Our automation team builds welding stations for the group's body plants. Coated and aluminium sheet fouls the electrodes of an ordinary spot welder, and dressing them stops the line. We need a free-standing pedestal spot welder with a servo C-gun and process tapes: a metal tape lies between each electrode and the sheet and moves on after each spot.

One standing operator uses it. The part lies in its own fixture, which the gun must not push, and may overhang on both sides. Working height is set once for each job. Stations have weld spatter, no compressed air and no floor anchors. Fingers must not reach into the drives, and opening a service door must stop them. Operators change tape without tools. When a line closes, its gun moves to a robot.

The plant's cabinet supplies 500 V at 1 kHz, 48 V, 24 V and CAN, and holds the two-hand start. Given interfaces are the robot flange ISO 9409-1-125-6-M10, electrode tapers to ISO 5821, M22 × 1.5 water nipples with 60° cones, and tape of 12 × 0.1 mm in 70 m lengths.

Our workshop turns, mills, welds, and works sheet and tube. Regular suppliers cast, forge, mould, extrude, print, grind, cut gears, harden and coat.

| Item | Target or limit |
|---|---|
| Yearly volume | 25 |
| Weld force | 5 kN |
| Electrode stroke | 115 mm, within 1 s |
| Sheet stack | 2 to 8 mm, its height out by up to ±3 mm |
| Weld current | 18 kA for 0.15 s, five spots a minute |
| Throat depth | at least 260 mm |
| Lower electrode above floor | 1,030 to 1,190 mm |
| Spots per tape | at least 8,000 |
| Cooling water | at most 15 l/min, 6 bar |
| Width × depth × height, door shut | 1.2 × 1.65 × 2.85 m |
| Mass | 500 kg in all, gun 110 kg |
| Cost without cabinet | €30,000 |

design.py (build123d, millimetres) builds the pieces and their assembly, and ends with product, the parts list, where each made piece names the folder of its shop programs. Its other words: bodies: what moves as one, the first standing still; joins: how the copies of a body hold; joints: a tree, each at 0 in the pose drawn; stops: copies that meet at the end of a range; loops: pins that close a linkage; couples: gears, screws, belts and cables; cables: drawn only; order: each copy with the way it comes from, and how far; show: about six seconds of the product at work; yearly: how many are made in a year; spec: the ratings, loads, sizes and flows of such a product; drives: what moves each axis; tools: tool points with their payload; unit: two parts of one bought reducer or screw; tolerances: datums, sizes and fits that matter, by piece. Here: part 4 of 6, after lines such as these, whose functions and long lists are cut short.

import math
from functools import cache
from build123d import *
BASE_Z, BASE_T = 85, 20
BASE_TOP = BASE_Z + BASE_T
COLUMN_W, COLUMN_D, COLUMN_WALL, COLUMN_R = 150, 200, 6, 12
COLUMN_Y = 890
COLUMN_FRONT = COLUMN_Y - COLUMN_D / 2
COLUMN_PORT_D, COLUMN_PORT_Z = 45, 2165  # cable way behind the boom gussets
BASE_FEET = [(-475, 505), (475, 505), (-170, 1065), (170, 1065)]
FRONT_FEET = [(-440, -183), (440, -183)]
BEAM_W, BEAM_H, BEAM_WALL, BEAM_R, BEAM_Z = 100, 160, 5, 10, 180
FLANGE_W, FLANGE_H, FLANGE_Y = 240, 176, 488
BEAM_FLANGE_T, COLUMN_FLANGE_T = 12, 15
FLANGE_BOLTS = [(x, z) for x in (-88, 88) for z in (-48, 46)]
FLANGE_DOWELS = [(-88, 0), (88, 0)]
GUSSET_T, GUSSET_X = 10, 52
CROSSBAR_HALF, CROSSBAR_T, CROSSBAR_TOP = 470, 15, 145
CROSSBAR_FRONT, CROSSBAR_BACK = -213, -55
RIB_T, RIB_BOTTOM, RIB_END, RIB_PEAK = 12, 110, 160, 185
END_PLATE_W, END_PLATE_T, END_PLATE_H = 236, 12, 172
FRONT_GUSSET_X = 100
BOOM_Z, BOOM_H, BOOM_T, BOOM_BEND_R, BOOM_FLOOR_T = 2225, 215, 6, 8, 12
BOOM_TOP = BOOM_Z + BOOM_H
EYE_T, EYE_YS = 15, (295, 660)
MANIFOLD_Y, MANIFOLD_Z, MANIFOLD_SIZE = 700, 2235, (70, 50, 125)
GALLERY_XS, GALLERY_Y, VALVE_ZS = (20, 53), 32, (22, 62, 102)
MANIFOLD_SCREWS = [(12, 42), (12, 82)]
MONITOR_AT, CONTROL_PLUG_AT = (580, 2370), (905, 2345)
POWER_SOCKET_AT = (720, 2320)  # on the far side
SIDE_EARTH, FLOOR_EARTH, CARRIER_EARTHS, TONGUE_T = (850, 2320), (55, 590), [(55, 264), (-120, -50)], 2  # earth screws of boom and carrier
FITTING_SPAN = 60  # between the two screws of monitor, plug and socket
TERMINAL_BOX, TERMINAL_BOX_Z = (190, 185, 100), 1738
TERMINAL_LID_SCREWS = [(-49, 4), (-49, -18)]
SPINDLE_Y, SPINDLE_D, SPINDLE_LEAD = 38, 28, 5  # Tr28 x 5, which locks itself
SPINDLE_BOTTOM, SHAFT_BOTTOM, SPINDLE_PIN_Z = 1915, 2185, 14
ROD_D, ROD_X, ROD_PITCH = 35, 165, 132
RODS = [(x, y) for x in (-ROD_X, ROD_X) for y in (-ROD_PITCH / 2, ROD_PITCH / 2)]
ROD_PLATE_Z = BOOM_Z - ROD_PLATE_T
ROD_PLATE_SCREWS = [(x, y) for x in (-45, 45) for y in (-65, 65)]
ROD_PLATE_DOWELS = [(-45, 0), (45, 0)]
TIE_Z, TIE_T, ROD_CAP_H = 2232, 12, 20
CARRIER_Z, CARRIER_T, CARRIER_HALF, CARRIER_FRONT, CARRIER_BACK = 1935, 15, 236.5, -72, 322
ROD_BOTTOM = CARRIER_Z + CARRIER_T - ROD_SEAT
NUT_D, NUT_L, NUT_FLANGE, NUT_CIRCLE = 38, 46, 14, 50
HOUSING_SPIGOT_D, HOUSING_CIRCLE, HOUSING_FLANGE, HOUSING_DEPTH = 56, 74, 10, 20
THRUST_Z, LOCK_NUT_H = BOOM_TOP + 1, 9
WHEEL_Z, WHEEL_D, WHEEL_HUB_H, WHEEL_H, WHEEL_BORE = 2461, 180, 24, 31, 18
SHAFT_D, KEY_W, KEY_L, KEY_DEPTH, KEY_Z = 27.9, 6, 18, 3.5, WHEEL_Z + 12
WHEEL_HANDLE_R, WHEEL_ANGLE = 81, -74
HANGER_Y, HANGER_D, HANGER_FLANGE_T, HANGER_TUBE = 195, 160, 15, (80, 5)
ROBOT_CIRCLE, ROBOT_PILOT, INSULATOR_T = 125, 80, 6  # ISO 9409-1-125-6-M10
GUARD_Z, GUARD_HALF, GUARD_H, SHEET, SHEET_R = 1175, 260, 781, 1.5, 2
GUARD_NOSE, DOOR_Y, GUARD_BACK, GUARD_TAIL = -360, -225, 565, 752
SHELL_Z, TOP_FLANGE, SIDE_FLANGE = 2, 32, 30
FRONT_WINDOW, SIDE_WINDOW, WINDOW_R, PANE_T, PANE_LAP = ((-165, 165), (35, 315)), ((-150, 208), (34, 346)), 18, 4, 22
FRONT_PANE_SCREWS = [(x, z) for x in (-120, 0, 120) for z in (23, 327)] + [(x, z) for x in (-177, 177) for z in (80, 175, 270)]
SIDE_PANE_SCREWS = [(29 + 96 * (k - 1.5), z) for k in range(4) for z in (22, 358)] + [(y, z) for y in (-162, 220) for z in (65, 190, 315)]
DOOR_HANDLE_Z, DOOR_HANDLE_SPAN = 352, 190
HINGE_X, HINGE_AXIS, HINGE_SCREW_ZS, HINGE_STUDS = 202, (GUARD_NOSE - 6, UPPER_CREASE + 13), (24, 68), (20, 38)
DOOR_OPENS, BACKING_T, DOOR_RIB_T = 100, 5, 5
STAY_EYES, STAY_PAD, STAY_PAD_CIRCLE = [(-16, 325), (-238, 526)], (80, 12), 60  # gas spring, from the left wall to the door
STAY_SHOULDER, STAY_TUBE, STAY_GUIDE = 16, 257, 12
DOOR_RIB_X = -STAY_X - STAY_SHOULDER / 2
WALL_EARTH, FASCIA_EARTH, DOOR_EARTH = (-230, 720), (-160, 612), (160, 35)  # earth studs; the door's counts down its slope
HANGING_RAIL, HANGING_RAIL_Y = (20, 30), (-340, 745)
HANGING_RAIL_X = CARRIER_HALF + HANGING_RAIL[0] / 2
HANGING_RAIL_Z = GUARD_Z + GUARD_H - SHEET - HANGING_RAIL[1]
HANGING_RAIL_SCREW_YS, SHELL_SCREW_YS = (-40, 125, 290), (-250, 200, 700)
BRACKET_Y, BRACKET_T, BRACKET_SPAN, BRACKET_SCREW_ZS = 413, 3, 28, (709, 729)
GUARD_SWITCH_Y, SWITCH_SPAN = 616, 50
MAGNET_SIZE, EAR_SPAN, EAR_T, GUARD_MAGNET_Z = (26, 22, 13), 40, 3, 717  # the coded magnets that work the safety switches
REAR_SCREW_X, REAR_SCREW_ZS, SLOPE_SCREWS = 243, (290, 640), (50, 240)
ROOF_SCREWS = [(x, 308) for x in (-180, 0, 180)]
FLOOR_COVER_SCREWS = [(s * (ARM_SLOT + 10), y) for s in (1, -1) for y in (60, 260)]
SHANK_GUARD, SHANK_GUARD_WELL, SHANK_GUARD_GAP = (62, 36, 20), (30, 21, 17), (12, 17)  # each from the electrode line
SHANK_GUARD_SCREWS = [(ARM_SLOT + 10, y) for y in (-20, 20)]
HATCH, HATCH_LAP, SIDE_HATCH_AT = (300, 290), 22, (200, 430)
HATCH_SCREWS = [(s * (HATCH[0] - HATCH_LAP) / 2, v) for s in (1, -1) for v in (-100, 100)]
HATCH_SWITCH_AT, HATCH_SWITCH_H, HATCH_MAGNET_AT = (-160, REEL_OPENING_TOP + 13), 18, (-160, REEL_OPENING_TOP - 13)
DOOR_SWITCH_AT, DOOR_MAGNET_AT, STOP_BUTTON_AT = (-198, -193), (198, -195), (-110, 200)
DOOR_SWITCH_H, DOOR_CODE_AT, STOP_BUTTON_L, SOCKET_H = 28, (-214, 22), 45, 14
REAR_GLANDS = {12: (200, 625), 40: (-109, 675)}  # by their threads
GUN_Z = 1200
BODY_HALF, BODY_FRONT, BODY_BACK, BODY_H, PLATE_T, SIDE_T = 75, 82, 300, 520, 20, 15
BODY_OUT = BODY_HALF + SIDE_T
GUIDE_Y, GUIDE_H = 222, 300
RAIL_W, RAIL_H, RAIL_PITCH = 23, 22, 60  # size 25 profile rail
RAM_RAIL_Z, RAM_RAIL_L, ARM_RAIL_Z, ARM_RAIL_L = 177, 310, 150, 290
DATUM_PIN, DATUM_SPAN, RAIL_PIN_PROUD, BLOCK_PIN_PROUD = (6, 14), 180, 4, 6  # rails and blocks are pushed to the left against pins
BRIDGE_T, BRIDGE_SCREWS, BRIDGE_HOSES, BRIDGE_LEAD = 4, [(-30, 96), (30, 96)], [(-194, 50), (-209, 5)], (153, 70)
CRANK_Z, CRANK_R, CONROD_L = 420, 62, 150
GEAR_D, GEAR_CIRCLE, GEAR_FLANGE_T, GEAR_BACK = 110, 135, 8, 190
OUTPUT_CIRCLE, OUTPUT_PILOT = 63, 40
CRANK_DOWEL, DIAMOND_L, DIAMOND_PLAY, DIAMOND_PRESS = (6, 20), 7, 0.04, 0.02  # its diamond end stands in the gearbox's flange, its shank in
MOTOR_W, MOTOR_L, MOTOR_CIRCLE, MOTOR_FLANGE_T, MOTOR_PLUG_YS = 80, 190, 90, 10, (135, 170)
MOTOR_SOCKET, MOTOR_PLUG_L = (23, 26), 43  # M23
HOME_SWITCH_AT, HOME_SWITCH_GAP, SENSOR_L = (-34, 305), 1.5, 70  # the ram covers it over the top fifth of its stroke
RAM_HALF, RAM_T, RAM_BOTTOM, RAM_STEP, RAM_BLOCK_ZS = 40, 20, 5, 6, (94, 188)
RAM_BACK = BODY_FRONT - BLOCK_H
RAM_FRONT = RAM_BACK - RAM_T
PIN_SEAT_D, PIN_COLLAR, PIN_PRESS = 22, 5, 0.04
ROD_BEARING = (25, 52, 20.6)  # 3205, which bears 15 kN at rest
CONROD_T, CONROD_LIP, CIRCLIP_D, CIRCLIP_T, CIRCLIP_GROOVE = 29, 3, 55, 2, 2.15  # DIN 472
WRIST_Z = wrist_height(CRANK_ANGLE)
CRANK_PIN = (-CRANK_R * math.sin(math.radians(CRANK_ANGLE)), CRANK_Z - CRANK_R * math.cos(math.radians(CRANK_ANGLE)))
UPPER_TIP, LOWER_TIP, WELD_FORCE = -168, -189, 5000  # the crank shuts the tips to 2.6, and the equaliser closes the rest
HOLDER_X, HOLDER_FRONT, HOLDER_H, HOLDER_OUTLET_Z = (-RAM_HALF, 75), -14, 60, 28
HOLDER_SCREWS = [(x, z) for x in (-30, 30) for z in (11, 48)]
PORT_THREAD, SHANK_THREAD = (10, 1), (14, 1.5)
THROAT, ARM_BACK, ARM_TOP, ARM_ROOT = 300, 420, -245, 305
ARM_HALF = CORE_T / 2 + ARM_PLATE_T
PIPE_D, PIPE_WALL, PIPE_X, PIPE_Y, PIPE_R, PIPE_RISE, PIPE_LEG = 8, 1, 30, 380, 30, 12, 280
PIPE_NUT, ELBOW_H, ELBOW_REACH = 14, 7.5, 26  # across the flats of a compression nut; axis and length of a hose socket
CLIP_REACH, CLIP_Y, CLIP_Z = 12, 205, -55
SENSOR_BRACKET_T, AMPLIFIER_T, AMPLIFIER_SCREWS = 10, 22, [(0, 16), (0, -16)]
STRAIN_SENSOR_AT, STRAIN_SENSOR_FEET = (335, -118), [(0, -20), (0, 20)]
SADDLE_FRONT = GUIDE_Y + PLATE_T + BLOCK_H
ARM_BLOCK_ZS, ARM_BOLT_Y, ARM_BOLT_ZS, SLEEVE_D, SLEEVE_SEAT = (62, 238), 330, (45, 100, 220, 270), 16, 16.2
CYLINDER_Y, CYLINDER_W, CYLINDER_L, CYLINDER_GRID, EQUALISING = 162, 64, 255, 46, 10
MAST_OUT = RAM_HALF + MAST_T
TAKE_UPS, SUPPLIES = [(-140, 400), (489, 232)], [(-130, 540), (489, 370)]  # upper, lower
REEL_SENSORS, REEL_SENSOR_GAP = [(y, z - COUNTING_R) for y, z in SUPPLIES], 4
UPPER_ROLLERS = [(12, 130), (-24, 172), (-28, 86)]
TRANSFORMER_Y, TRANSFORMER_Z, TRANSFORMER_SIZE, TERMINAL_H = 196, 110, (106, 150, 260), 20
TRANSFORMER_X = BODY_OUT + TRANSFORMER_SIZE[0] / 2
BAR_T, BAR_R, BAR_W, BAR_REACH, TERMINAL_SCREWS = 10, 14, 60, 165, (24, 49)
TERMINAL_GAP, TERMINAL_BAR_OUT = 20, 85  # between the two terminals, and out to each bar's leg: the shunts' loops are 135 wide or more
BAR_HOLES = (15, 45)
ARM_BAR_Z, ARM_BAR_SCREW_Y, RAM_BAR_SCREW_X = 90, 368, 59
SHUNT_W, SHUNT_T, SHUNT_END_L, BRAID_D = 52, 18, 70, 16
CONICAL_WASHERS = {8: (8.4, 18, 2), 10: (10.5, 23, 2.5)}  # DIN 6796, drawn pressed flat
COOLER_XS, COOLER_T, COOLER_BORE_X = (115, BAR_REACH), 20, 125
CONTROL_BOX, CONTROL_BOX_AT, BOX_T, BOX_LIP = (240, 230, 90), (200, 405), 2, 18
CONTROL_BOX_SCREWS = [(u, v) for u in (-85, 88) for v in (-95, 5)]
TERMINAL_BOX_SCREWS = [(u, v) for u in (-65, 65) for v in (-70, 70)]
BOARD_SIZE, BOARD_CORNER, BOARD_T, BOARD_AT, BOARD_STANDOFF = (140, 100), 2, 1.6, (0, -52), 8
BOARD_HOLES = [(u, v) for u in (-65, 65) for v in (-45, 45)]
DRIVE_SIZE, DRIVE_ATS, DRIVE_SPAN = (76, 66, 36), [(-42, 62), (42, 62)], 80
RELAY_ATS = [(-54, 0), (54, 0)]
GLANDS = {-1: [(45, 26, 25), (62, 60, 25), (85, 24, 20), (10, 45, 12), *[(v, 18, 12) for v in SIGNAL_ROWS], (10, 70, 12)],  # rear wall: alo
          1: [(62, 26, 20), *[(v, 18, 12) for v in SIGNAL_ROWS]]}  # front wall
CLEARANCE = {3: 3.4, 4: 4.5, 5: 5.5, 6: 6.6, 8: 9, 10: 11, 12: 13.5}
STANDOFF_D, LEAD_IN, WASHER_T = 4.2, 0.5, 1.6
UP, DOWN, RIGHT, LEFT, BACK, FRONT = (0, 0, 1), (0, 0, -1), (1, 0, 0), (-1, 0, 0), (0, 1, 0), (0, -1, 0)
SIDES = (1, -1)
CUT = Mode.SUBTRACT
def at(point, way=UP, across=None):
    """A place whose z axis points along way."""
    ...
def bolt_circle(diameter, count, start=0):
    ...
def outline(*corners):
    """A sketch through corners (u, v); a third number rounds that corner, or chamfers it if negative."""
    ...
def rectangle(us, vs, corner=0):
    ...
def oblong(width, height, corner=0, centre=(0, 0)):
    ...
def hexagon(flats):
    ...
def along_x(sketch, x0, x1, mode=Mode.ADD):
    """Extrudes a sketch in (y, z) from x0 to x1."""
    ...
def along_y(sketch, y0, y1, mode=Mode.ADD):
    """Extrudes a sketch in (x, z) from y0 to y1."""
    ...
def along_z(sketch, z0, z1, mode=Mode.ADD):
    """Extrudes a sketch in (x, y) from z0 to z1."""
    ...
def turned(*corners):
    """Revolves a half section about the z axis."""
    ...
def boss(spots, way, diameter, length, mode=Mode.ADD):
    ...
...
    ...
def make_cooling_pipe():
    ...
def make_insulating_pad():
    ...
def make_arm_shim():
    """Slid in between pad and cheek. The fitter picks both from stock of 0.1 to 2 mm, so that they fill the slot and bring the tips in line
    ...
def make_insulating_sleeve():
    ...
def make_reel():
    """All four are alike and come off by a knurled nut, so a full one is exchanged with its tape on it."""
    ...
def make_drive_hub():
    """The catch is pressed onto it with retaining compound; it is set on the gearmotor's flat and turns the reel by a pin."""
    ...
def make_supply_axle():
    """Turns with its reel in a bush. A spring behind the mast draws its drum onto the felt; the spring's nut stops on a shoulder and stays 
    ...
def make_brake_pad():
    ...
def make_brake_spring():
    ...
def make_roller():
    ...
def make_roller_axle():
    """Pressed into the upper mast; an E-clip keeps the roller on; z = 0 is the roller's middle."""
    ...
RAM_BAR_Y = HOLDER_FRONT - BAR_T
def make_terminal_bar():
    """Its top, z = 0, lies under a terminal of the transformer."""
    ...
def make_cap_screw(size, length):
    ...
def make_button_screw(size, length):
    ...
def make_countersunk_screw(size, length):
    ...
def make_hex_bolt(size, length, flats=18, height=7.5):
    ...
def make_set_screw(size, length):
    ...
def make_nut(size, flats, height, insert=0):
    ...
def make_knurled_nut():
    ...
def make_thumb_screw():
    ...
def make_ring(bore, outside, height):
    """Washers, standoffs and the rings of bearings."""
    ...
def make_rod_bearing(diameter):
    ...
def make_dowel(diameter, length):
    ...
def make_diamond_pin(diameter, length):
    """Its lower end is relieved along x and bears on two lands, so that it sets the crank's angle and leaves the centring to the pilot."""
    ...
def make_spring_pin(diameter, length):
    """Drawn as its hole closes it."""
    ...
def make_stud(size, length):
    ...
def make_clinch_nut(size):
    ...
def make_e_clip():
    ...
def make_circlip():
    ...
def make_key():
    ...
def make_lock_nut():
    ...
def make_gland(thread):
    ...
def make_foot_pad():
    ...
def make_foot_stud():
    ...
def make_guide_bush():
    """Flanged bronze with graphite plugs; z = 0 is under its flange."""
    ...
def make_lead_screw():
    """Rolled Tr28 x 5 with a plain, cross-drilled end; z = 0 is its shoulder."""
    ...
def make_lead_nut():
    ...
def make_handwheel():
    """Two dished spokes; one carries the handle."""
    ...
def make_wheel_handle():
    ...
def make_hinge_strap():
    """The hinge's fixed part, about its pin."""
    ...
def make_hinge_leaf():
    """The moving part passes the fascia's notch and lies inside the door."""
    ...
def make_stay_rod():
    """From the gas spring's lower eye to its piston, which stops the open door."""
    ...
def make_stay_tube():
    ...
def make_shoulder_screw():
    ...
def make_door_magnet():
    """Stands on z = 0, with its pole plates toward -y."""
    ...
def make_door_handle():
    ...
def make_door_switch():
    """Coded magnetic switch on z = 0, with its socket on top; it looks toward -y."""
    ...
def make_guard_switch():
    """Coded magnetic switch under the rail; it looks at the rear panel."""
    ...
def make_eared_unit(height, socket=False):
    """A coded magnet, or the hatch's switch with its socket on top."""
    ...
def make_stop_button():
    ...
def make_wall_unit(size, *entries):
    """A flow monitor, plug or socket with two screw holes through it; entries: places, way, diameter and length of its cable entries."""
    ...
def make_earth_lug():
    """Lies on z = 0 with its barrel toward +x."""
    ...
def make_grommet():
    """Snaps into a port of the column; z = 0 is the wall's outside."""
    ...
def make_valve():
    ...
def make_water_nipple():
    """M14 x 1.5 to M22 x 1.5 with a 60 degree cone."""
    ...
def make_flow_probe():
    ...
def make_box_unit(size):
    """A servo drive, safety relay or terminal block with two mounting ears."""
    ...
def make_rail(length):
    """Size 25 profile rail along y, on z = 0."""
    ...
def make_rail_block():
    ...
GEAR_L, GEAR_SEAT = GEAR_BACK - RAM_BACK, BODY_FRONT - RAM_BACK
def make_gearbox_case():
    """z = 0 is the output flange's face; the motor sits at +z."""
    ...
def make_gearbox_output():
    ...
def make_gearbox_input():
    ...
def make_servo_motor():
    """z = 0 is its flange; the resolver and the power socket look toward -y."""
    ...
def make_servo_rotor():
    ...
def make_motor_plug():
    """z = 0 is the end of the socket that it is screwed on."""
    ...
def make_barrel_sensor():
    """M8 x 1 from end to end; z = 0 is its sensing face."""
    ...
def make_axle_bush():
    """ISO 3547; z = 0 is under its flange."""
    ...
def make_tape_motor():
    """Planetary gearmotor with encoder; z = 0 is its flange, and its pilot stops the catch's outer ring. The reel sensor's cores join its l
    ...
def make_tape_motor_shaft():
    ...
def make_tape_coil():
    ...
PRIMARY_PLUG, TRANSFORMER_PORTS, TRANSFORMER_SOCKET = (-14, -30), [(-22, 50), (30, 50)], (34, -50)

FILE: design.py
def make_sensor_plug():
    """z = 0 is the end of the socket that it is screwed on."""
    with BuildPart() as part:
        turned((12, -8), (15, -8, -0.5), (15, 8), (13, 10), (13, 26), (8, 32), (0, 32), (0, 0), (12, 0))
    return part.part


def make_shunt_end():
    """The sleeve that is pressed on each end of a shunt's braid."""
    with BuildPart() as part:
        along_z(oblong(SHUNT_W, SHUNT_T, 3), 0, SHUNT_END_L)
        through([(0, SHUNT_T / 2, z) for z in BAR_HOLES], BACK, CLEARANCE[8], SHUNT_T)
    return part.part


RAM_SHUNT = [(RAM_BAR_Y - SHUNT_T / 2, RAM_BOTTOM), (TRANSFORMER_Y - TERMINAL_BAR_OUT - SHUNT_T / 2, RAM_BOTTOM)]
ARM_SHUNT = [(TRANSFORMER_Y + TERMINAL_BAR_OUT + SHUNT_T / 2, RAM_BOTTOM), (ARM_BACK + SHUNT_T / 2, ARM_BAR_Z)]


def make_elbow(for_pipe):
    """Brass elbow with an M10 x 1 stud; toward +x it has a compression nut for the pipe, or a push-in socket for a hose."""
    centre = PIPE_X - ARM_HALF if for_pipe else ELBOW_H
    with BuildPart() as part:
        along_z(oblong(16, 15, 2), 0, centre + 6.5)
        boss([(0, 0, 0)], DOWN, PORT_THREAD[0], 7)
        boss([(0, 0, centre)], RIGHT, *((12, 11) if for_pipe else (13.5, ELBOW_REACH)))
        if for_pipe:
            along_x(Pos(0, centre) * hexagon(PIPE_NUT), 11, 23)
            boss([(3, 0, centre)], RIGHT, PIPE_D + 0.1, 20, CUT)
        through([(0, 0, -7)], DOWN, 6, 7 + centre + 3)
        boss([(0, 0, centre)], RIGHT, 6, ELBOW_REACH, CUT)
    return part.part


def make_pipe_union():
    """The cutting ring under its nut grips the pipe, whose end is z = 0; the hose goes into its push-in socket."""
    with BuildPart() as part:
        turned((0, -4), (12, -4), (12, 6), (14, 6), (14, 24), (0, 24))
        along_z(hexagon(PIPE_NUT), -15, -3)
        along_z(hexagon(PIPE_NUT), 1, 6)
        holes([(0, 0, -15)], DOWN, (PIPE_D + 0.1, 0), (PIPE_D + 0.1, 15), (6, 15), (6, 39))
    return part.part


def make_pipe_clip():
    """Lies on z = 0 round a pipe along y; its screw is toward +x."""
    centre = PIPE_X - ARM_HALF
    with BuildPart() as part:
        along_y(outline((-6.5, 0), (CLIP_REACH + 5, 0), (CLIP_REACH + 5, 3), (6.5, 3), (6.5, centre + 6.5, 6), (-6.5, centre + 6.5, 6)), -5, 5)
        through([(0, 5, centre)], BACK, PIPE_D, 10)
        along_y(rectangle((-PIPE_D / 2, PIPE_D / 2), (0, centre)), -5, 5, CUT)
        through([(CLIP_REACH, 0, 3)], UP, CLEARANCE[4], 3)
    return part.part


def make_strain_sensor():
    """It measures between its two clamped feet."""
    with BuildPart() as part:
        along_z(oblong(17, 56, 2), 0, 12)
        boss([(0, 28, 6)], BACK, 8, 10)
        through(on_z(12, STRAIN_SENSOR_FEET), UP, CLEARANCE[6], 12)
    return part.part


def make_amplifier():
    with BuildPart() as part:
        along_z(oblong(62, 60, 4), 0, AMPLIFIER_T)
        boss([(s * 14, 30, 11) for s in SIDES], BACK, 12, 12)
        through(on_z(0, AMPLIFIER_SCREWS), DOWN, CLEARANCE[5], AMPLIFIER_T)
    return part.part


# ================================================================ places
GUN, GUARD = Pos(Z=GUN_Z), Pos(Z=GUARD_Z)
SPINDLE = Pos(0, SPINDLE_Y, 0)
WHEEL = SPINDLE * Rot(Z=WHEEL_ANGLE)
HANGER = Pos(0, HANGER_Y, 0)
HANGER_FOOT_Z = GUN_Z + BODY_H + INSULATOR_T
MANIFOLD = Pos(COLUMN_W / 2, MANIFOLD_Y, MANIFOLD_Z)
MONITOR, CONTROL_PLUG = at((COLUMN_W / 2, *MONITOR_AT), RIGHT), at((COLUMN_W / 2, *CONTROL_PLUG_AT), RIGHT)
POWER_SOCKET = at((-COLUMN_W / 2, *POWER_SOCKET_AT), LEFT, FRONT)
MONITOR_SIZE, CONTROL_PLUG_SIZE, POWER_SOCKET_SIZE = (112, 45, 32), (84, 38, 42), (110, 80, 62)
TERMINALS = at((COLUMN_W / 2, COLUMN_Y, TERMINAL_BOX_Z), RIGHT)
CONTROLS = GUN * at((-BODY_OUT, *CONTROL_BOX_AT), LEFT, FRONT)
CRANK_WAY = tuple(Vector(CRANK_PIN[0], 0, CRANK_PIN[1] - CRANK_Z).normalized())
CONROD_WAY = tuple(Vector(CRANK_PIN[0], 0, CRANK_PIN[1] - WRIST_Z).normalized())
GEARBOX, MOTOR = GUN * at((0, RAM_BACK, CRANK_Z), BACK), GUN * at((0, GEAR_BACK, CRANK_Z), BACK)
CRANK = GUN * at((0, RAM_BACK, CRANK_Z), FRONT, CRANK_WAY)
ROD_PINS = [GUN * at((x, RAM_FRONT, z), FRONT) for x, z in (CRANK_PIN, (0, WRIST_Z))]
RAM, HOLDER = GUN * at((0, RAM_BACK, 0), FRONT), GUN * Pos(Z=RAM_BOTTOM)
RAM_RAIL, ARM_RAIL = GUN * at((0, BODY_FRONT, RAM_RAIL_Z), FRONT), GUN * at((0, GUIDE_Y + PLATE_T, ARM_RAIL_Z), BACK)
TIPS = [GUN * Pos(Z=UPPER_TIP), GUN * at((0, 0, LOWER_TIP), DOWN)]
TAKE_UP_AXES, SUPPLY_AXES, ROLLER_AXES = ([GUN * at((0, y, z), RIGHT) for y, z in spots] for spots in (TAKE_UPS, SUPPLIES, UPPER_ROLLERS))
TRANSFORMER = GUN * Pos(TRANSFORMER_X, TRANSFORMER_Y, TRANSFORMER_Z)
TERMINAL_BARS = [TRANSFORMER * Pos(Z=-TERMINAL_H) * Rot(Z=turn) for turn in (180, 0)]
SHELL_BRACKETS = [Pos(s * HANGING_RAIL_X, BRACKET_Y, HANGING_RAIL_Z) * Rot(Z=90 - 90 * s) for s in SIDES]
HINGES = [GUARD * Pos(s * HINGE_X, *HINGE_AXIS) for s in SIDES]
PIPE_WAY = tuple(Vector(0, PIPE_Y, PIPE_RISE).normalized())
PIPE_CLIPS = [GUN * at(p + Vector(s * ARM_HALF, 0, 0), (s, 0, 0), tuple(to_screw)) for s in SIDES for p, to_screw in clip_places(s)]
FEET = on_z(CROSSBAR_TOP, FRONT_FEET) + on_z(BASE_TOP, BASE_FEET)
PANE_SCREWS = [GUARD * at(p, FRONT) for p in on_y(DOOR_Y, FRONT_PANE_SCREWS)] + [GUARD * at(p, RIGHT) for p in on_x(GUARD_HALF, SIDE_PANE_SCREWS)]
REAR_SCREWS = [GUARD * at(p, way) for s in SIDES for p, way in rear_screws(s * REAR_SCREW_X)]
LOCK_SCREWS = [GUARD * at((s * GUARD_HALF, BRACKET_Y, z), (s, 0, 0)) for s in SIDES for z in BRACKET_SCREW_ZS]
BOXES = [(TERMINALS, TERMINAL_BOX), (CONTROLS, CONTROL_BOX)]
LID_SCREWS = [box * Pos(u, v, size[2]) for box, size in BOXES for u, v in lid_screws(size)]
UNIT_STUDS = [box * Pos(u, v) for box, units in ((TERMINALS, RELAY_ATS), (CONTROLS, DRIVE_ATS)) for u, v in unit_studs(units)]
REAR_GLAND, PRIMARY_GLAND = (GUARD * at(p, BACK) for p in on_y(GUARD_BACK, REAR_GLANDS.values()))
BRIDGE = GUN * Pos(Z=BODY_H)
GLAND_PLACES = {size: [(CONTROLS * at((s * CONTROL_BOX[0] / 2, v, w), (s, 0, 0)), BOX_T) for s, row in GLANDS.items() for v, w, thread in row if thread == size] for size in (12, 20, 25)}  # each with its wall
GLAND_PLACES[12] += [(REAR_GLAND, SHEET), (BRIDGE * Pos(*BRIDGE_LEAD, BRIDGE_T), BRIDGE_T)]
GLAND_PLACES[20] += [(BRIDGE * at(p, DOWN), BRIDGE_T) for p in on_z(0, BRIDGE_HOSES)]
SIDE_HATCH, THUMB_SCREWS = GUARD * at((-GUARD_HALF, *SIDE_HATCH_AT), LEFT), [GUARD * at(p, way) for p, way in thumb_screws()]
EAR_STUDS = [GUARD * place * Pos(p) for place in (DOOR_CODE, GUARD_CODE, HATCH_SWITCH, HATCH_CODE, SIDE_SWITCH, SIDE_CODE) for p in EARS]
DOOR_SWITCH, STOP_BUTTON = GUARD * Pos(*DOOR_SWITCH_AT, SHELL_Z + 2 * SHEET), GUARD * at((-GUARD_HALF, *STOP_BUTTON_AT), LEFT)
SHANK_GUARDS = [GUARD * Pos(Z=SHELL_Z + SHEET - SHANK_GUARD[2]) * Rot(Z=turn) for turn in (0, 180)]
STAY_PAD_PLACE = GUARD * at((SHEET - GUARD_HALF, *STAY_EYES[0]), RIGHT)
EARTH_STUDS = [GUARD * at((-GUARD_HALF, *WALL_EARTH), RIGHT), GUARD * at(on_y(GUARD_NOSE, [FASCIA_EARTH])[0], BACK), GUARD * at(DOOR_EARTH_SPOT, tuple(DOOR_INWARD), LEFT)]
EARTH_LUGS = [at((-COLUMN_W / 2, *SIDE_EARTH), LEFT, FRONT), at((*FLOOR_EARTH, BOOM_Z), DOWN, FRONT), at((*CARRIER_EARTHS[0], CARRIER_Z + CARRIER_T), UP, BACK),
              at((*CARRIER_EARTHS[1], CARRIER_Z), DOWN, FRONT)]
TURNED_OVER = Rot(X=180)
SOCKETS = [TRANSFORMER * Pos(*TRANSFORMER_SOCKET, TRANSFORMER_SIZE[2]), DOOR_SWITCH * Pos(Z=DOOR_SWITCH_H), STOP_BUTTON * Pos(Z=-STOP_BUTTON_L) * TURNED_OVER, GUARD * HATCH_SWITCH * Pos(Z=HATCH_SWITCH_H), GUARD * SIDE_SWITCH * Pos(Z=HATCH_SWITCH_H)]
REEL_SENSOR_AXES, HOME_SWITCH = [GUN * at((0, y, z), RIGHT) for y, z in REEL_SENSORS], GUN * at(on_y(0, [HOME_SWITCH_AT])[0], BACK)
SENSOR_NUTS = [axis * Pos(Z=z) for axis, faces in [*[(p, (RAM_HALF, MAST_OUT)) for p in REEL_SENSOR_AXES], (HOME_SWITCH, (BODY_FRONT, BODY_FRONT + PLATE_T))] for z in (faces[0] - 4, faces[1])]
DATUM_PINS = [GUN * at(p, way) for points, way in (
    (on_y(BODY_FRONT - RAIL_PIN_PROUD, rail_pins(RAM_RAIL_Z)), BACK), (on_y(GUIDE_Y + PLATE_T + RAIL_PIN_PROUD, rail_pins(ARM_RAIL_Z)), FRONT),
    (on_y(RAM_BACK + BLOCK_PIN_PROUD, block_pins(RAM_BLOCK_ZS)), FRONT), (on_y(SADDLE_FRONT - BLOCK_PIN_PROUD, block_pins(ARM_BLOCK_ZS)), BACK)) for p in points]
HOLDER_SEATS = [HOLDER * at(p, FRONT) for p in on_y(HOLDER_FRONT, HOLDER_SCREWS)]
COOLER = GUN * Pos(0, ARM_BACK - BAR_T, ARM_BAR_Z)

HOSE_ELBOWS = [HOLDER * at((0, 0, HOLDER_H), UP, LEFT), HOLDER * at((HOLDER_X[0], 0, HOLDER_OUTLET_Z), LEFT, BACK),
               *[COOLER * at((COOLER_BORE_X, -COOLER_T / 2, z), way, LEFT) for z, way in ((BAR_W, UP), (0, DOWN))]]
SHUNT_SEATS = [GUN * at((TRANSFORMER_X, y + way[1] * SHUNT_T / 2, z + v), way) for legs, way in ((RAM_SHUNT, FRONT), (ARM_SHUNT, BACK)) for y, z in legs for v in BAR_HOLES]
SHUNT_NUT_SEATS = [p * Pos(Z=-SHUNT_T - BAR_T) * TURNED_OVER for p in SHUNT_SEATS[:6]]
RAM_BAR_SEATS, ARM_BAR_SEATS = [HOLDER * at((RAM_BAR_SCREW_X, RAM_BAR_Y, z), FRONT) for z in BAR_HOLES], [GUN * at(p, RIGHT) for p in on_x(ARM_HALF + BAR_T, ARM_BAR_SCREWS)]
TERMINAL_SEATS = [p * at((0, y, -BAR_T), DOWN) for p in TERMINAL_BARS for y in TERMINAL_SCREWS]
ON_WASHER = {size: Pos(Z=sizes[2]) for size, sizes in CONICAL_WASHERS.items()}


def spots(base, points, way=UP):
    return [base * at(p, way) for p in points]


if __name__ == "__main__":
    cap, button, sunk, ring, dowel = make_cap_screw, make_button_screw, make_countersunk_screw, make_ring, make_dowel
    base_gusset, front_gusset, boom_gusset, lifting_eye = make_base_gusset(), make_front_gusset(), make_boom_gusset(), make_lifting_eye()
    foot_pad, foot_stud, valve, water_nipple, earth_lug = make_foot_pad(), make_foot_stud(), make_valve(), make_water_nipple(), make_earth_lug()
    guide_bush, guide_rod, tie_bar, rod_cap, insulating_bush = make_guide_bush(), make_guide_rod(), make_tie_bar(), make_rod_cap(), make_insulating_bush()
    shell_bracket, hinge_strap, hinge_leaf, hinge_stud, unit_stud = make_shell_bracket(), make_hinge_strap(), make_hinge_leaf(), make_stud(4, 15), make_stud(4, 12)
    hinge_backing, door_rib, shoulder_screw, earth_stud, grommet = make_hinge_backing(), make_door_rib(), make_shoulder_screw(), make_stud(6, 12), make_grommet()
    clinch_m4, clinch_m5, servo_drive = make_clinch_nut(4), make_clinch_nut(5), make_box_unit(DRIVE_SIZE)
    rail_block, rod_pin, circlip, end_washer = make_rail_block(), make_rod_pin(), make_circlip(), make_end_washer()
    electrode, tape_collar, ring_spring, lifting_ring = make_electrode(), make_tape_collar(), make_ring_spring(), make_lifting_ring()
    cooling_pipe, pipe_elbow, hose_elbow, pipe_union, pipe_clip = make_cooling_pipe(), make_elbow(True), make_elbow(False), make_pipe_union(), make_pipe_clip()
    insulating_pad, insulating_sleeve, terminal_bar, shunt_end = make_insulating_pad(), make_insulating_sleeve(), make_terminal_bar(), make_shunt_end()
    reel, drive_hub, supply_axle, brake_pad, brake_spring = make_reel(), make_drive_hub(), make_supply_axle(), make_brake_pad(), make_brake_spring()
    tape_motor, tape_motor_shaft, tape_coil, knurled_nut, set_screw = make_tape_motor(), make_tape_motor_shaft(), make_tape_coil(), make_knurled_nut(), make_set_screw(6, 6)
    roller, roller_axle, e_clip, axle_bush, barrel_sensor = make_roller(), make_roller_axle(), make_e_clip(), make_axle_bush(), make_barrel_sensor()
    flow_probe, sensor_plug, motor_plug, switch_magnet, thumb_screw = make_flow_probe(), make_sensor_plug(), make_motor_plug(), make_eared_unit(MAGNET_SIZE[2]), make_thumb_screw()
    shank_guard, holder_bush, arm_shim, hatch_switch = make_shank_guard(), make_holder_bush(), make_arm_shim(), make_eared_unit(HATCH_SWITCH_H, socket=True)
    assembly = Compound(children=[
        Pos(0, COLUMN_Y, BASE_Z) * make_base_plate(),  # Base plate-1
        Pos(0, COLUMN_Y, BASE_TOP) * make_column(),  # Column-1
        at((0, FLANGE_Y + COLUMN_FLANGE_T, BEAM_Z), FRONT) * make_column_flange(),  # Column flange-1
        *[at((x, COLUMN_FRONT, BASE_TOP), RIGHT) * base_gusset for x in (GUSSET_X, -GUSSET_X - GUSSET_T)],  # Base gusset
        Pos(Z=BOOM_Z) * make_boom_floor(),  # Boom floor-1
        Pos(Z=BOOM_Z) * make_boom_top(),  # Boom top-1
        at((COLUMN_W / 2 - BOOM_T, 0, BOOM_Z), RIGHT) * make_right_boom_side(),  # Right boom side-1
        at((-COLUMN_W / 2, 0, BOOM_Z), RIGHT) * make_left_boom_side(),  # Left boom side-1
        *[at((x, COLUMN_FRONT, BOOM_Z), RIGHT) * boom_gusset for x in (GUSSET_X, -GUSSET_X - GUSSET_T)],  # Boom gusset
        *[at((-EYE_T / 2, y, BOOM_TOP), RIGHT) * lifting_eye for y in EYE_YS],  # Lifting eye
        at((0, FLANGE_Y, BEAM_Z), FRONT) * make_beam_flange(),  # Beam flange-1
        at((0, FLANGE_Y - BEAM_FLANGE_T, BEAM_Z), FRONT) * make_beam(),  # Beam-1
        at((0, CROSSBAR_BACK + END_PLATE_T, BEAM_Z), FRONT) * make_end_plate(),  # End plate-1
        Pos(0, CROSSBAR_FRONT, CROSSBAR_TOP - CROSSBAR_T) * make_crossbar(),  # Crossbar-1
        at((0, CROSSBAR_FRONT, RIB_BOTTOM), FRONT) * make_crossbar_rib(),  # Crossbar rib-1
        *[at((x, CROSSBAR_BACK, CROSSBAR_TOP), RIGHT) * front_gusset for x in (FRONT_GUSSET_X, -FRONT_GUSSET_X - GUSSET_T)],  # Front gusset
        *[at((x, FLANGE_Y + 14, BEAM_Z + z), FRONT) * dowel(8, 24) for x, z in FLANGE_DOWELS],  # Flange dowel
        *[at((x, FLANGE_Y - BEAM_FLANGE_T, BEAM_Z + z), FRONT) * ring(13, 24, 2.5) for x, z in FLANGE_BOLTS],  # Flange washer
        *[at((x, FLANGE_Y - BEAM_FLANGE_T - 2.5, BEAM_Z + z), FRONT) * make_hex_bolt(12, 30) for x, z in FLANGE_BOLTS],  # Flange bolt
        *[Pos(x, y) * foot_pad for x, y, _ in FEET],  # Foot pad
        *[Pos(x, y) * foot_stud for x, y, _ in FEET],  # Foot stud
        *[Pos(p) * ring(17, 30, 3) for p in FEET],  # Foot washer
        *[Pos(p) * Pos(Z=3) * make_nut(16, 24, 14.8) for p in FEET],  # Foot nut

        MANIFOLD * make_manifold(),  # Manifold-1
        *[p * cap(6, 80) for p in spots(MANIFOLD, on_x(MANIFOLD_SIZE[0], MANIFOLD_SCREWS), RIGHT)],  # Manifold screw
        *[MANIFOLD * at((x, 0, z), FRONT) * valve for x in GALLERY_XS for z in VALVE_ZS],  # Valve
        *[MANIFOLD * at((x, GALLERY_Y, 0), DOWN, BACK) * water_nipple for x in GALLERY_XS],  # Water nipple
        *[MANIFOLD * p * flow_probe for p in (Pos(GALLERY_XS[0], GALLERY_Y, MANIFOLD_SIZE[2]), *[at((GALLERY_XS[0], MANIFOLD_SIZE[1], z), BACK) for z in VALVE_ZS[:2]])],  # Flow probe
        MONITOR * make_wall_unit(MONITOR_SIZE, [(MONITOR_SIZE[0] / 2, v, 20) for v in (-6, 5, 16)], RIGHT, 8, 10),  # Flow monitor-1
        *[p * cap(6, 35) for p in spots(MONITOR, on_z(MONITOR_SIZE[2] - 6.5, pair((0, 0), FITTING_SPAN)))],  # Monitor screw
        CONTROL_PLUG * make_wall_unit(CONTROL_PLUG_SIZE, [(10, -19, 24)], FRONT, 22, 16),  # Control plug-1
        *[p * cap(6, 45) for p in spots(CONTROL_PLUG, on_z(CONTROL_PLUG_SIZE[2] - 6.5, pair((0, 0), FITTING_SPAN)))],  # Plug screw
        POWER_SOCKET * make_wall_unit(POWER_SOCKET_SIZE, [(0, -40, 34)], FRONT, 40, 28),  # Power socket-1
        *[p * cap(6, 65) for p in spots(POWER_SOCKET, on_z(POWER_SOCKET_SIZE[2] - 6.5, pair((0, 0), FITTING_SPAN)))],  # Socket screw
        *[p * earth_lug for p in EARTH_LUGS + [stud * Pos(Z=SHEET) for stud in EARTH_STUDS]],  # Earth lug
        *[p * Pos(Z=TONGUE_T) * cap(6, 10) for p in EARTH_LUGS],  # Earth screw
        *[p * grommet for p in (at((0, COLUMN_FRONT, COLUMN_PORT_Z), FRONT), TERMINALS)],  # Grommet

        TERMINALS * make_terminal_tray(),  # Terminal tray-1
        TERMINALS * make_terminal_lid(),  # Terminal lid-1
        *[p * button(4, 10) for p in spots(TERMINALS, on_z(TERMINAL_BOX[2], TERMINAL_LID_SCREWS))],  # Terminal lid screw
        *[p * make_nut(4, 7, 3.2, 1.8) for p in spots(TERMINALS, on_z(TERMINAL_BOX[2] - BOX_T, TERMINAL_LID_SCREWS), DOWN)],  # Terminal lid nut
        TERMINALS * Pos(*RELAY_ATS[0], BOX_T) * make_box_unit((44, 66, 70)),  # Safety relay-1
        TERMINALS * Pos(*RELAY_ATS[1], BOX_T) * make_box_unit((44, 66, 40)),  # Terminal block-1
        CONTROLS * make_control_tray(),  # Control tray-1
        CONTROLS * make_control_lid(),  # Control lid-1
        *[CONTROLS * Pos(u, v, BOX_T) * servo_drive for u, v in DRIVE_ATS],  # Servo drive
        CONTROLS * Pos(*BOARD_AT, BOARD_STANDOFF) * make_gun_board(),  # Gun board-1
        *[CONTROLS * Pos(p) * ring(3, STANDOFF_D, BOARD_STANDOFF) for p in about(BOARD_AT, BOARD_HOLES)],  # Standoff
        *[CONTROLS * Pos(*p, BOARD_STANDOFF + BOARD_T) * cap(3, 6) for p in about(BOARD_AT, BOARD_HOLES)],  # Board screw
        *[p * unit_stud for p in UNIT_STUDS],  # Unit stud
        *[p * Pos(Z=BOX_T + 3) * make_nut(4, 7, 3.2, 1.8) for p in UNIT_STUDS],  # Unit nut
        *[p * cap(6, 10) for p in spots(TERMINALS, on_z(BOX_T, TERMINAL_BOX_SCREWS)) + spots(CONTROLS, on_z(BOX_T, CONTROL_BOX_SCREWS))],  # Tray screw
        *[p * Pos(Z=-2 * BOX_T) * TURNED_OVER * clinch_m4 for p in LID_SCREWS],  # Lid nut
        *[p * button(4, 8) for p in LID_SCREWS],  # Lid screw
        *[p * make_gland(12) for p, _ in GLAND_PLACES[12]],  # Small gland
        *[p * Pos(Z=-wall - 4) * make_nut(12, 15, 4) for p, wall in GLAND_PLACES[12]],  # Small gland nut
        *[p * make_gland(20) for p, _ in GLAND_PLACES[20]],  # Large gland
        *[p * Pos(Z=-wall - 4) * make_nut(20, 24, 4) for p, wall in GLAND_PLACES[20]],  # Large gland nut
        *[p * make_gland(25) for p, _ in GLAND_PLACES[25]],  # Power gland
        *[p * Pos(Z=-wall - 4) * make_nut(25, 30, 4) for p, wall in GLAND_PLACES[25]],  # Power gland nut

        SPINDLE * Pos(Z=ROD_PLATE_Z) * make_rod_plate(),  # Rod plate-1
        *[p * cap(10, 30) for p in spots(SPINDLE, on_z(ROD_PLATE_Z, ROD_PLATE_SCREWS), DOWN)],  # Rod plate screw
        *[p * dowel(8, 28) for p in spots(SPINDLE, on_z(ROD_PLATE_Z + 2, ROD_PLATE_DOWELS))],  # Rod plate dowel
        *[p * guide_bush for p in spots(SPINDLE, on_z(BOOM_Z, RODS))],  # Guide bush
        SPINDLE * Pos(Z=ROD_PLATE_Z) * make_spindle_bush(),  # Spindle bush-1
        SPINDLE * Pos(Z=BOOM_TOP) * make_bearing_housing(),  # Bearing housing-1
        *[p * ring(6.4, 12, WASHER_T) for p in spots(SPINDLE, on_z(BOOM_TOP + HOUSING_FLANGE, bolt_circle(HOUSING_CIRCLE, 4, 45)))],  # Housing washer
        *[p * cap(6, 20) for p in spots(SPINDLE, on_z(BOOM_TOP + HOUSING_FLANGE + WASHER_T, bolt_circle(HOUSING_CIRCLE, 4, 45)))],  # Housing screw
        SPINDLE * Pos(Z=BOOM_TOP - HOUSING_DEPTH) * ring(27, 42, 12),  # Spindle bearing outer-1
        SPINDLE * Pos(Z=BOOM_TOP - HOUSING_DEPTH) * ring(20, 27, 12),  # Spindle bearing inner-1
        SPINDLE * Pos(Z=THRUST_Z) * ring(21, 35, 7),  # Thrust bearing seat-1
        SPINDLE * Pos(Z=THRUST_Z + 7) * ring(20, 34.8, 3),  # Thrust bearing washer-1
        WHEEL * Pos(Z=THRUST_Z + 10) * make_lock_nut(),  # Lock nut-1
        WHEEL * Pos(Z=SHAFT_BOTTOM) * make_spindle_shaft(),  # Spindle shaft-1
        WHEEL * Pos(Z=SHAFT_BOTTOM) * make_lead_screw(),  # Lead screw-1
        WHEEL * at((-13, 0, SHAFT_BOTTOM + SPINDLE_PIN_Z), RIGHT) * make_spring_pin(6, 26),  # Spindle pin-1
        WHEEL * Pos(WHEEL_BORE / 2 - KEY_DEPTH, 0, KEY_Z) * make_key(),  # Key-1
        WHEEL * Pos(Z=WHEEL_Z) * make_handwheel(),  # Handwheel-1
        WHEEL * Pos(WHEEL_HANDLE_R, 0, WHEEL_Z + WHEEL_H) * make_wheel_handle(),  # Wheel handle-1
        *[p * end_washer for p in [WHEEL * Pos(Z=WHEEL_Z + WHEEL_HUB_H), *[pin * Pos(Z=PIN_COLLAR + ROD_BEARING[2]) for pin in ROD_PINS]]],  # End washer
        *[p * Pos(Z=4) * cap(6, 16) for p in [WHEEL * Pos(Z=WHEEL_Z + WHEEL_HUB_H), *[pin * Pos(Z=PIN_COLLAR + ROD_BEARING[2]) for pin in ROD_PINS]]],  # End screw
        Pos(Z=CARRIER_Z) * make_carrier(),  # Carrier-1
        SPINDLE * Pos(Z=CARRIER_Z) * make_lead_nut(),  # Lead nut-1
        *[p * cap(6, 25) for p in spots(SPINDLE, on_z(CARRIER_Z - NUT_FLANGE, bolt_circle(NUT_CIRCLE, 6)), DOWN)],  # Lead nut screw
        *[p * guide_rod for p in spots(SPINDLE, on_z(ROD_BOTTOM, RODS))],  # Guide rod
        *[p * cap(12, 30) for p in spots(SPINDLE, on_z(CARRIER_Z, RODS), DOWN)],  # Rod screw
        *[SPINDLE * Pos(x, 0, TIE_Z) * tie_bar for x in (-ROD_X, ROD_X)],  # Tie bar
        *[p * rod_cap for p in spots(SPINDLE, on_z(TIE_Z + TIE_T, RODS))],  # Rod cap
        *[p * cap(12, 40) for p in spots(SPINDLE, on_z(TIE_Z + TIE_T + ROD_CAP_H - 12.5, RODS))],  # Cap screw
        HANGER * Pos(Z=CARRIER_Z - HANGER_FLANGE_T) * make_hanger_head(),  # Hanger head-1
        HANGER * Pos(Z=HANGER_FOOT_Z + HANGER_FLANGE_T) * make_hanger_tube(),  # Hanger tube-1
        HANGER * Pos(Z=HANGER_FOOT_Z) * make_hanger_foot(),  # Hanger foot-1
        *[p * cap(10, 30) for p in spots(HANGER, on_z(CARRIER_Z + CARRIER_T, bolt_circle(ROBOT_CIRCLE, 6)))],  # Hanger screw
        *[p * dowel(8, 28) for p in spots(HANGER, on_z(CARRIER_Z - 14, bolt_circle(ROBOT_CIRCLE, 2, 75)))],  # Hanger dowel
        HANGER * Pos(Z=GUN_Z + BODY_H) * make_insulating_plate(),  # Insulating plate-1
        *[p * insulating_bush for p in spots(HANGER, on_z(HANGER_FOOT_Z + HANGER_FLANGE_T, bolt_circle(ROBOT_CIRCLE, 6, 30)))],  # Insulating bush
        *[p * ring(10.5, 20, 2) for p in spots(HANGER, on_z(HANGER_FOOT_Z + HANGER_FLANGE_T + 4, bolt_circle(ROBOT_CIRCLE, 6, 30)))],  # Gun washer
        *[p * cap(10, 45) for p in spots(HANGER, on_z(HANGER_FOOT_Z + HANGER_FLANGE_T + 6, bolt_circle(ROBOT_CIRCLE, 6, 30)))],  # Gun screw

        Pos(HANGING_RAIL_X, 0, HANGING_RAIL_Z) * make_right_hanging_rail(),  # Right hanging rail-1
        Pos(-HANGING_RAIL_X, 0, HANGING_RAIL_Z) * make_left_hanging_rail(),  # Left hanging rail-1
        *[at((s * (CARRIER_HALF + HANGING_RAIL[0]), y, CARRIER_Z + CARRIER_T / 2), (s, 0, 0)) * sunk(6, 35) for s in SIDES for y in HANGING_RAIL_SCREW_YS],  # Hanging rail screw
        *[p * shell_bracket for p in SHELL_BRACKETS],  # Shell bracket
        *[p * at((0, s * BRACKET_SPAN / 2, -BRACKET_T), DOWN) * cap(5, 12) for p in SHELL_BRACKETS for s in SIDES],  # Bracket screw
        GUARD * Pos(X=GUARD_HALF) * make_right_guard_side(),  # Right guard side-1
        GUARD * Pos(X=-GUARD_HALF) * make_left_guard_side(),  # Left guard side-1
        GUARD * make_fascia(),  # Fascia-1
        GUARD * Pos(Z=SHELL_Z + SHEET) * make_guard_floor(),  # Guard floor-1
        *[GUARD * at((s * HINGE_X, GUARD_NOSE + SHEET, HINGE_AXIS[1] + sum(HINGE_SCREW_ZS) / 2), BACK, (s, 0, 0)) * hinge_backing for s in SIDES],  # Hinge backing
        GUARD * Pos(Z=SHELL_Z) * make_floor_cover(),  # Floor cover-1
        *[p * clinch_m4 for p in spots(GUARD, on_z(SHELL_Z + 2 * SHEET, FLOOR_COVER_SCREWS)) + [p for half in SHANK_GUARDS for p in spots(half, on_z(SHANK_GUARD[2] + SHEET, SHANK_GUARD_SCREWS))]],  # Floor nut
        *[p * button(4, 8) for p in spots(GUARD, on_z(SHELL_Z, FLOOR_COVER_SCREWS), DOWN)],  # Floor screw
        *[p * shank_guard for p in SHANK_GUARDS],  # Shank guard
        *[p * button(4, 25) for half in SHANK_GUARDS for p in spots(half, on_z(0, SHANK_GUARD_SCREWS), DOWN)],  # Shank guard screw
        SIDE_HATCH * make_hatch(),  # Hatch-1
        GUARD * make_reel_hatch(),  # Reel hatch-1
        *[p * Pos(Z=-SHEET) * TURNED_OVER * clinch_m5 for p in THUMB_SCREWS + spots(SIDE_HATCH, on_z(0, HATCH_SCREWS))],  # Hatch nut
        *[p * button(5, 8) for p in spots(SIDE_HATCH, on_z(SHEET, HATCH_SCREWS))],  # Hatch screw
        *[p * Pos(Z=SHEET) * thumb_screw for p in THUMB_SCREWS],  # Thumb screw
        *[GUARD * p * hatch_switch for p in (HATCH_SWITCH, SIDE_SWITCH)],  # Hatch switch
        *[GUARD * p * switch_magnet for p in (DOOR_CODE, GUARD_CODE, HATCH_CODE, SIDE_CODE)],  # Switch magnet
        *[p * Pos(Z=-SHEET) * unit_stud for p in EAR_STUDS],  # Switch stud
        *[p * Pos(Z=EAR_T) * make_nut(4, 7, 3.2, 1.8) for p in EAR_STUDS],  # Switch nut
        *[p * earth_stud for p in EARTH_STUDS],  # Earth stud
        *[p * Pos(Z=SHEET + TONGUE_T) * make_nut(6, 10, 5.2, 1.8) for p in EARTH_STUDS],  # Earth nut
        *[p * Pos(Z=-SHEET - BRACKET_T) * TURNED_OVER * clinch_m5 for p in LOCK_SCREWS],  # Bracket nut
        *[p * button(5, 8) for p in LOCK_SCREWS],  # Lock screw
        *[GUARD * Pos(s * HANGING_RAIL_X, y, GUARD_H) * button(5, 10) for s in SIDES for y in SHELL_SCREW_YS],  # Shell screw
        GUARD * make_rear_panel(),  # Rear panel-1
        *[p * Pos(Z=-2 * SHEET) * TURNED_OVER * clinch_m5 for p in REAR_SCREWS],  # Rear nut
        *[p * button(5, 8) for p in REAR_SCREWS],  # Rear screw
        PRIMARY_GLAND * make_gland(40),  # Primary gland-1
        PRIMARY_GLAND * Pos(Z=-SHEET - 5) * make_nut(40, 46, 5),  # Primary gland nut-1
        Pos(Z=CARRIER_Z + CARRIER_T) * make_roof(),  # Roof-1
        Pos(Z=CARRIER_Z + CARRIER_T + SHEET) * make_cable_seal(),  # Cable seal-1
        *[Pos(x, y, CARRIER_Z + CARRIER_T + SHEET) * button(5, 10) for x, y in ROOF_SCREWS],  # Roof screw
        GUARD * make_door(),  # Door-1
        *[GUARD * at((x, 0, 0), RIGHT) * door_rib for x in (-DOOR_RIB_X, DOOR_RIB_X - DOOR_RIB_T)],  # Door rib
        STAY_PAD_PLACE * make_stay_pad(),  # Stay pad-1
        *[p * button(5, 10) for p in spots(STAY_PAD_PLACE, on_z(-SHEET, STAY_PAD_SCREWS), DOWN)],  # Stay pad screw
        GUARD * at(STAY_WALL_EYE, tuple(STAY_WAY)) * make_stay_rod(),  # Stay rod-1
        GUARD * at(STAY_DOOR_EYE, tuple(-STAY_WAY)) * make_stay_tube(),  # Stay tube-1
        *[GUARD * at(eye, way) * Pos(Z=STAY_SHOULDER / 2) * shoulder_screw for eye, way in ((STAY_WALL_EYE, RIGHT), (STAY_DOOR_EYE, LEFT))],  # Stay screw
        GUARD * at((DOOR_RIB_T - DOOR_RIB_X, *STAY_EYES[1]), RIGHT) * make_nut(5, 8, 4.7),  # Stay nut-1
        GUARD * at((0, DOOR_Y + SHEET + PANE_T, 0), FRONT) * make_front_pane(),  # Front pane-1
        GUARD * at((GUARD_HALF - SHEET - PANE_T, 0, 0), RIGHT) * make_side_pane(),  # Side pane-1
        *[p * button(4, 12) for p in PANE_SCREWS],  # Pane screw
        *[p * Pos(Z=-SHEET - PANE_T) * TURNED_OVER * ring(4.3, 9, 0.8) for p in PANE_SCREWS],  # Pane washer
        *[p * Pos(Z=-SHEET - PANE_T - 0.8) * TURNED_OVER * make_nut(4, 7, 3.2, 1.8) for p in PANE_SCREWS],  # Pane nut
        GUARD * at((0, DOOR_Y, DOOR_HANDLE_Z), FRONT) * make_door_handle(),  # Door handle-1
        *[p * cap(6, 12) for p in spots(GUARD, on_y(DOOR_Y + SHEET, pair((0, DOOR_HANDLE_Z), DOOR_HANDLE_SPAN)), BACK)],  # Handle screw
        *[p * hinge_strap for p in HINGES],  # Hinge strap
        *[p * hinge_leaf for p in HINGES],  # Hinge leaf
        *[p * sunk(5, 16) for p in spots(GUARD, on_y(GUARD_NOSE - 8, HINGE_SCREW_SPOTS), FRONT)],  # Strap screw

        *[p * hinge_stud for p in spots(GUARD, HINGE_STUD_SPOTS, tuple(DOOR_INWARD))],  # Hinge stud
        *[p * Pos(Z=SHEET + 5) * make_nut(4, 7, 3.2, 1.8) for p in spots(GUARD, HINGE_STUD_SPOTS, tuple(DOOR_INWARD))],  # Leaf nut
        DOOR_SWITCH * make_door_switch(),  # Door switch-1
        *[p * button(4, 10) for p in spots(GUARD, on_z(SHELL_Z + SHEET, pair(DOOR_SWITCH_AT, SWITCH_SPAN)), DOWN)],  # Door switch screw
        GUARD * Pos(*DOOR_MAGNET_AT, SHELL_Z + 2 * SHEET) * make_door_magnet(),  # Door magnet-1
        *[p * button(4, 10) for p in spots(GUARD, on_z(SHELL_Z + SHEET, pair(DOOR_MAGNET_AT, SWITCH_SPAN)), DOWN)],  # Door magnet screw
        Pos(HANGING_RAIL_X, GUARD_SWITCH_Y, HANGING_RAIL_Z) * make_guard_switch(),  # Guard switch-1
        *[at((HANGING_RAIL_X, GUARD_SWITCH_Y + s * SWITCH_SPAN / 2, HANGING_RAIL_Z - 36), DOWN) * cap(4, 45) for s in SIDES],  # Guard switch screw
        STOP_BUTTON * make_stop_button(),  # Stop button-1
        GUARD * at((SHEET - GUARD_HALF, *STOP_BUTTON_AT), RIGHT) * make_nut(22, 27, 6),  # Stop button nut-1

        GUN * at((0, BODY_FRONT + PLATE_T, 0), FRONT) * make_front_plate(),  # Front plate-1
        GUN * at((0, GUIDE_Y + PLATE_T, 0), FRONT) * make_guide_plate(),  # Guide plate-1
        GUN * Pos(Y=CYLINDER_Y) * make_floor_plate(),  # Floor plate-1
        GUN * Pos(0, HANGER_Y, BODY_H - PLATE_T) * make_top_plate(),  # Top plate-1
        GUN * Pos(X=BODY_HALF) * make_right_side_plate(),  # Right side plate-1
        GUN * Pos(X=-BODY_HALF) * make_left_side_plate(),  # Left side plate-1
        *[p * cap(8, 25) for s in SIDES for p in spots(GUN, on_x(s * (BODY_OUT - 8.5), SIDE_SCREWS), (s, 0, 0))],  # Body screw
        *[p * dowel(6, 20) for s in SIDES for p in spots(GUN, on_x(s * (BODY_HALF - 10), SIDE_DOWELS), (s, 0, 0))],  # Body dowel
        RAM_RAIL * make_rail(RAM_RAIL_L),  # Ram rail-1
        ARM_RAIL * make_rail(ARM_RAIL_L),  # Arm rail-1
        *[p * cap(6, 25) for rail in (RAM_RAIL, ARM_RAIL) for p in spots(rail, on_z(RAIL_H - 9, rail_holes(0)))],  # Rail screw
        *[p * rail_block for p in spots(GUN, [(0, BODY_FRONT, z) for z in RAM_BLOCK_ZS], FRONT) + spots(GUN, [(0, GUIDE_Y + PLATE_T, z) for z in ARM_BLOCK_ZS], BACK)],  # Rail block
        *[p * dowel(*DATUM_PIN) for p in DATUM_PINS],  # Datum pin
        HOME_SWITCH * Pos(Z=RAM_BACK + HOME_SWITCH_GAP) * barrel_sensor,  # Home switch-1
        BRIDGE * make_cable_bridge(),  # Cable bridge-1
        *[p * cap(6, 16) for p in spots(BRIDGE, on_z(BRIDGE_T, BRIDGE_SCREWS))],  # Bridge screw

        GEARBOX * make_gearbox_case(),  # Gearbox case-1
        GUN * at((0, RAM_BACK, CRANK_Z), BACK, CRANK_WAY) * make_gearbox_output(),  # Gearbox output-1
        GEARBOX * make_gearbox_input(),  # Gearbox input-1
        *[p * cap(5, 20) for p in spots(GEARBOX, on_z(GEAR_SEAT - GEAR_FLANGE_T, bolt_circle(GEAR_CIRCLE, 8, 22.5)), DOWN)],  # Gearbox screw
        MOTOR * make_servo_motor(),  # Servo motor-1
        MOTOR * make_servo_rotor(),  # Servo rotor-1
        *[p * cap(6, 20) for p in spots(MOTOR, on_z(MOTOR_FLANGE_T, bolt_circle(MOTOR_CIRCLE, 4, 45)))],  # Motor screw
        *[MOTOR * at((0, -MOTOR_W / 2 - MOTOR_SOCKET[1], z), FRONT) * motor_plug for z in MOTOR_PLUG_YS],  # Motor plug
        CRANK * make_crank(),  # Crank-1
        CRANK * Pos(OUTPUT_CIRCLE / 2, 0, -DIAMOND_L) * make_diamond_pin(*CRANK_DOWEL),  # Crank dowel-1
        *[p * cap(6, 25) for p in spots(CRANK, on_z(RAM_T - 6.5, OUTPUT_SCREWS))],  # Crank screw
        *[p * rod_pin for p in ROD_PINS],  # Rod pin
        GUN * at((0, RAM_FRONT - PIN_COLLAR + CONROD_LIP, WRIST_Z), FRONT, CONROD_WAY) * make_connecting_rod(),  # Connecting rod-1
        *[p * Pos(Z=PIN_COLLAR) * make_rod_bearing(ROD_BEARING[1]) for p in ROD_PINS],  # Rod bearing outer
        *[p * Pos(Z=PIN_COLLAR) * make_rod_bearing(ROD_BEARING[0]) for p in ROD_PINS],  # Rod bearing inner
        *[p * Pos(Z=PIN_COLLAR + ROD_BEARING[2]) * circlip for p in ROD_PINS],  # Circlip
        RAM * make_ram(),  # Ram-1
        *[p * cap(6, 20) for p in spots(RAM, on_z(RAM_T - 6.5, block_holes(RAM_BLOCK_ZS)))],  # Ram screw

        HOLDER * make_holder(),  # Holder-1
        HOLDER * at((0, RAM_FRONT + RAM_STEP, 0), FRONT) * make_holder_pad(),  # Holder pad-1
        *[p * holder_bush for p in HOLDER_SEATS],  # Holder bush
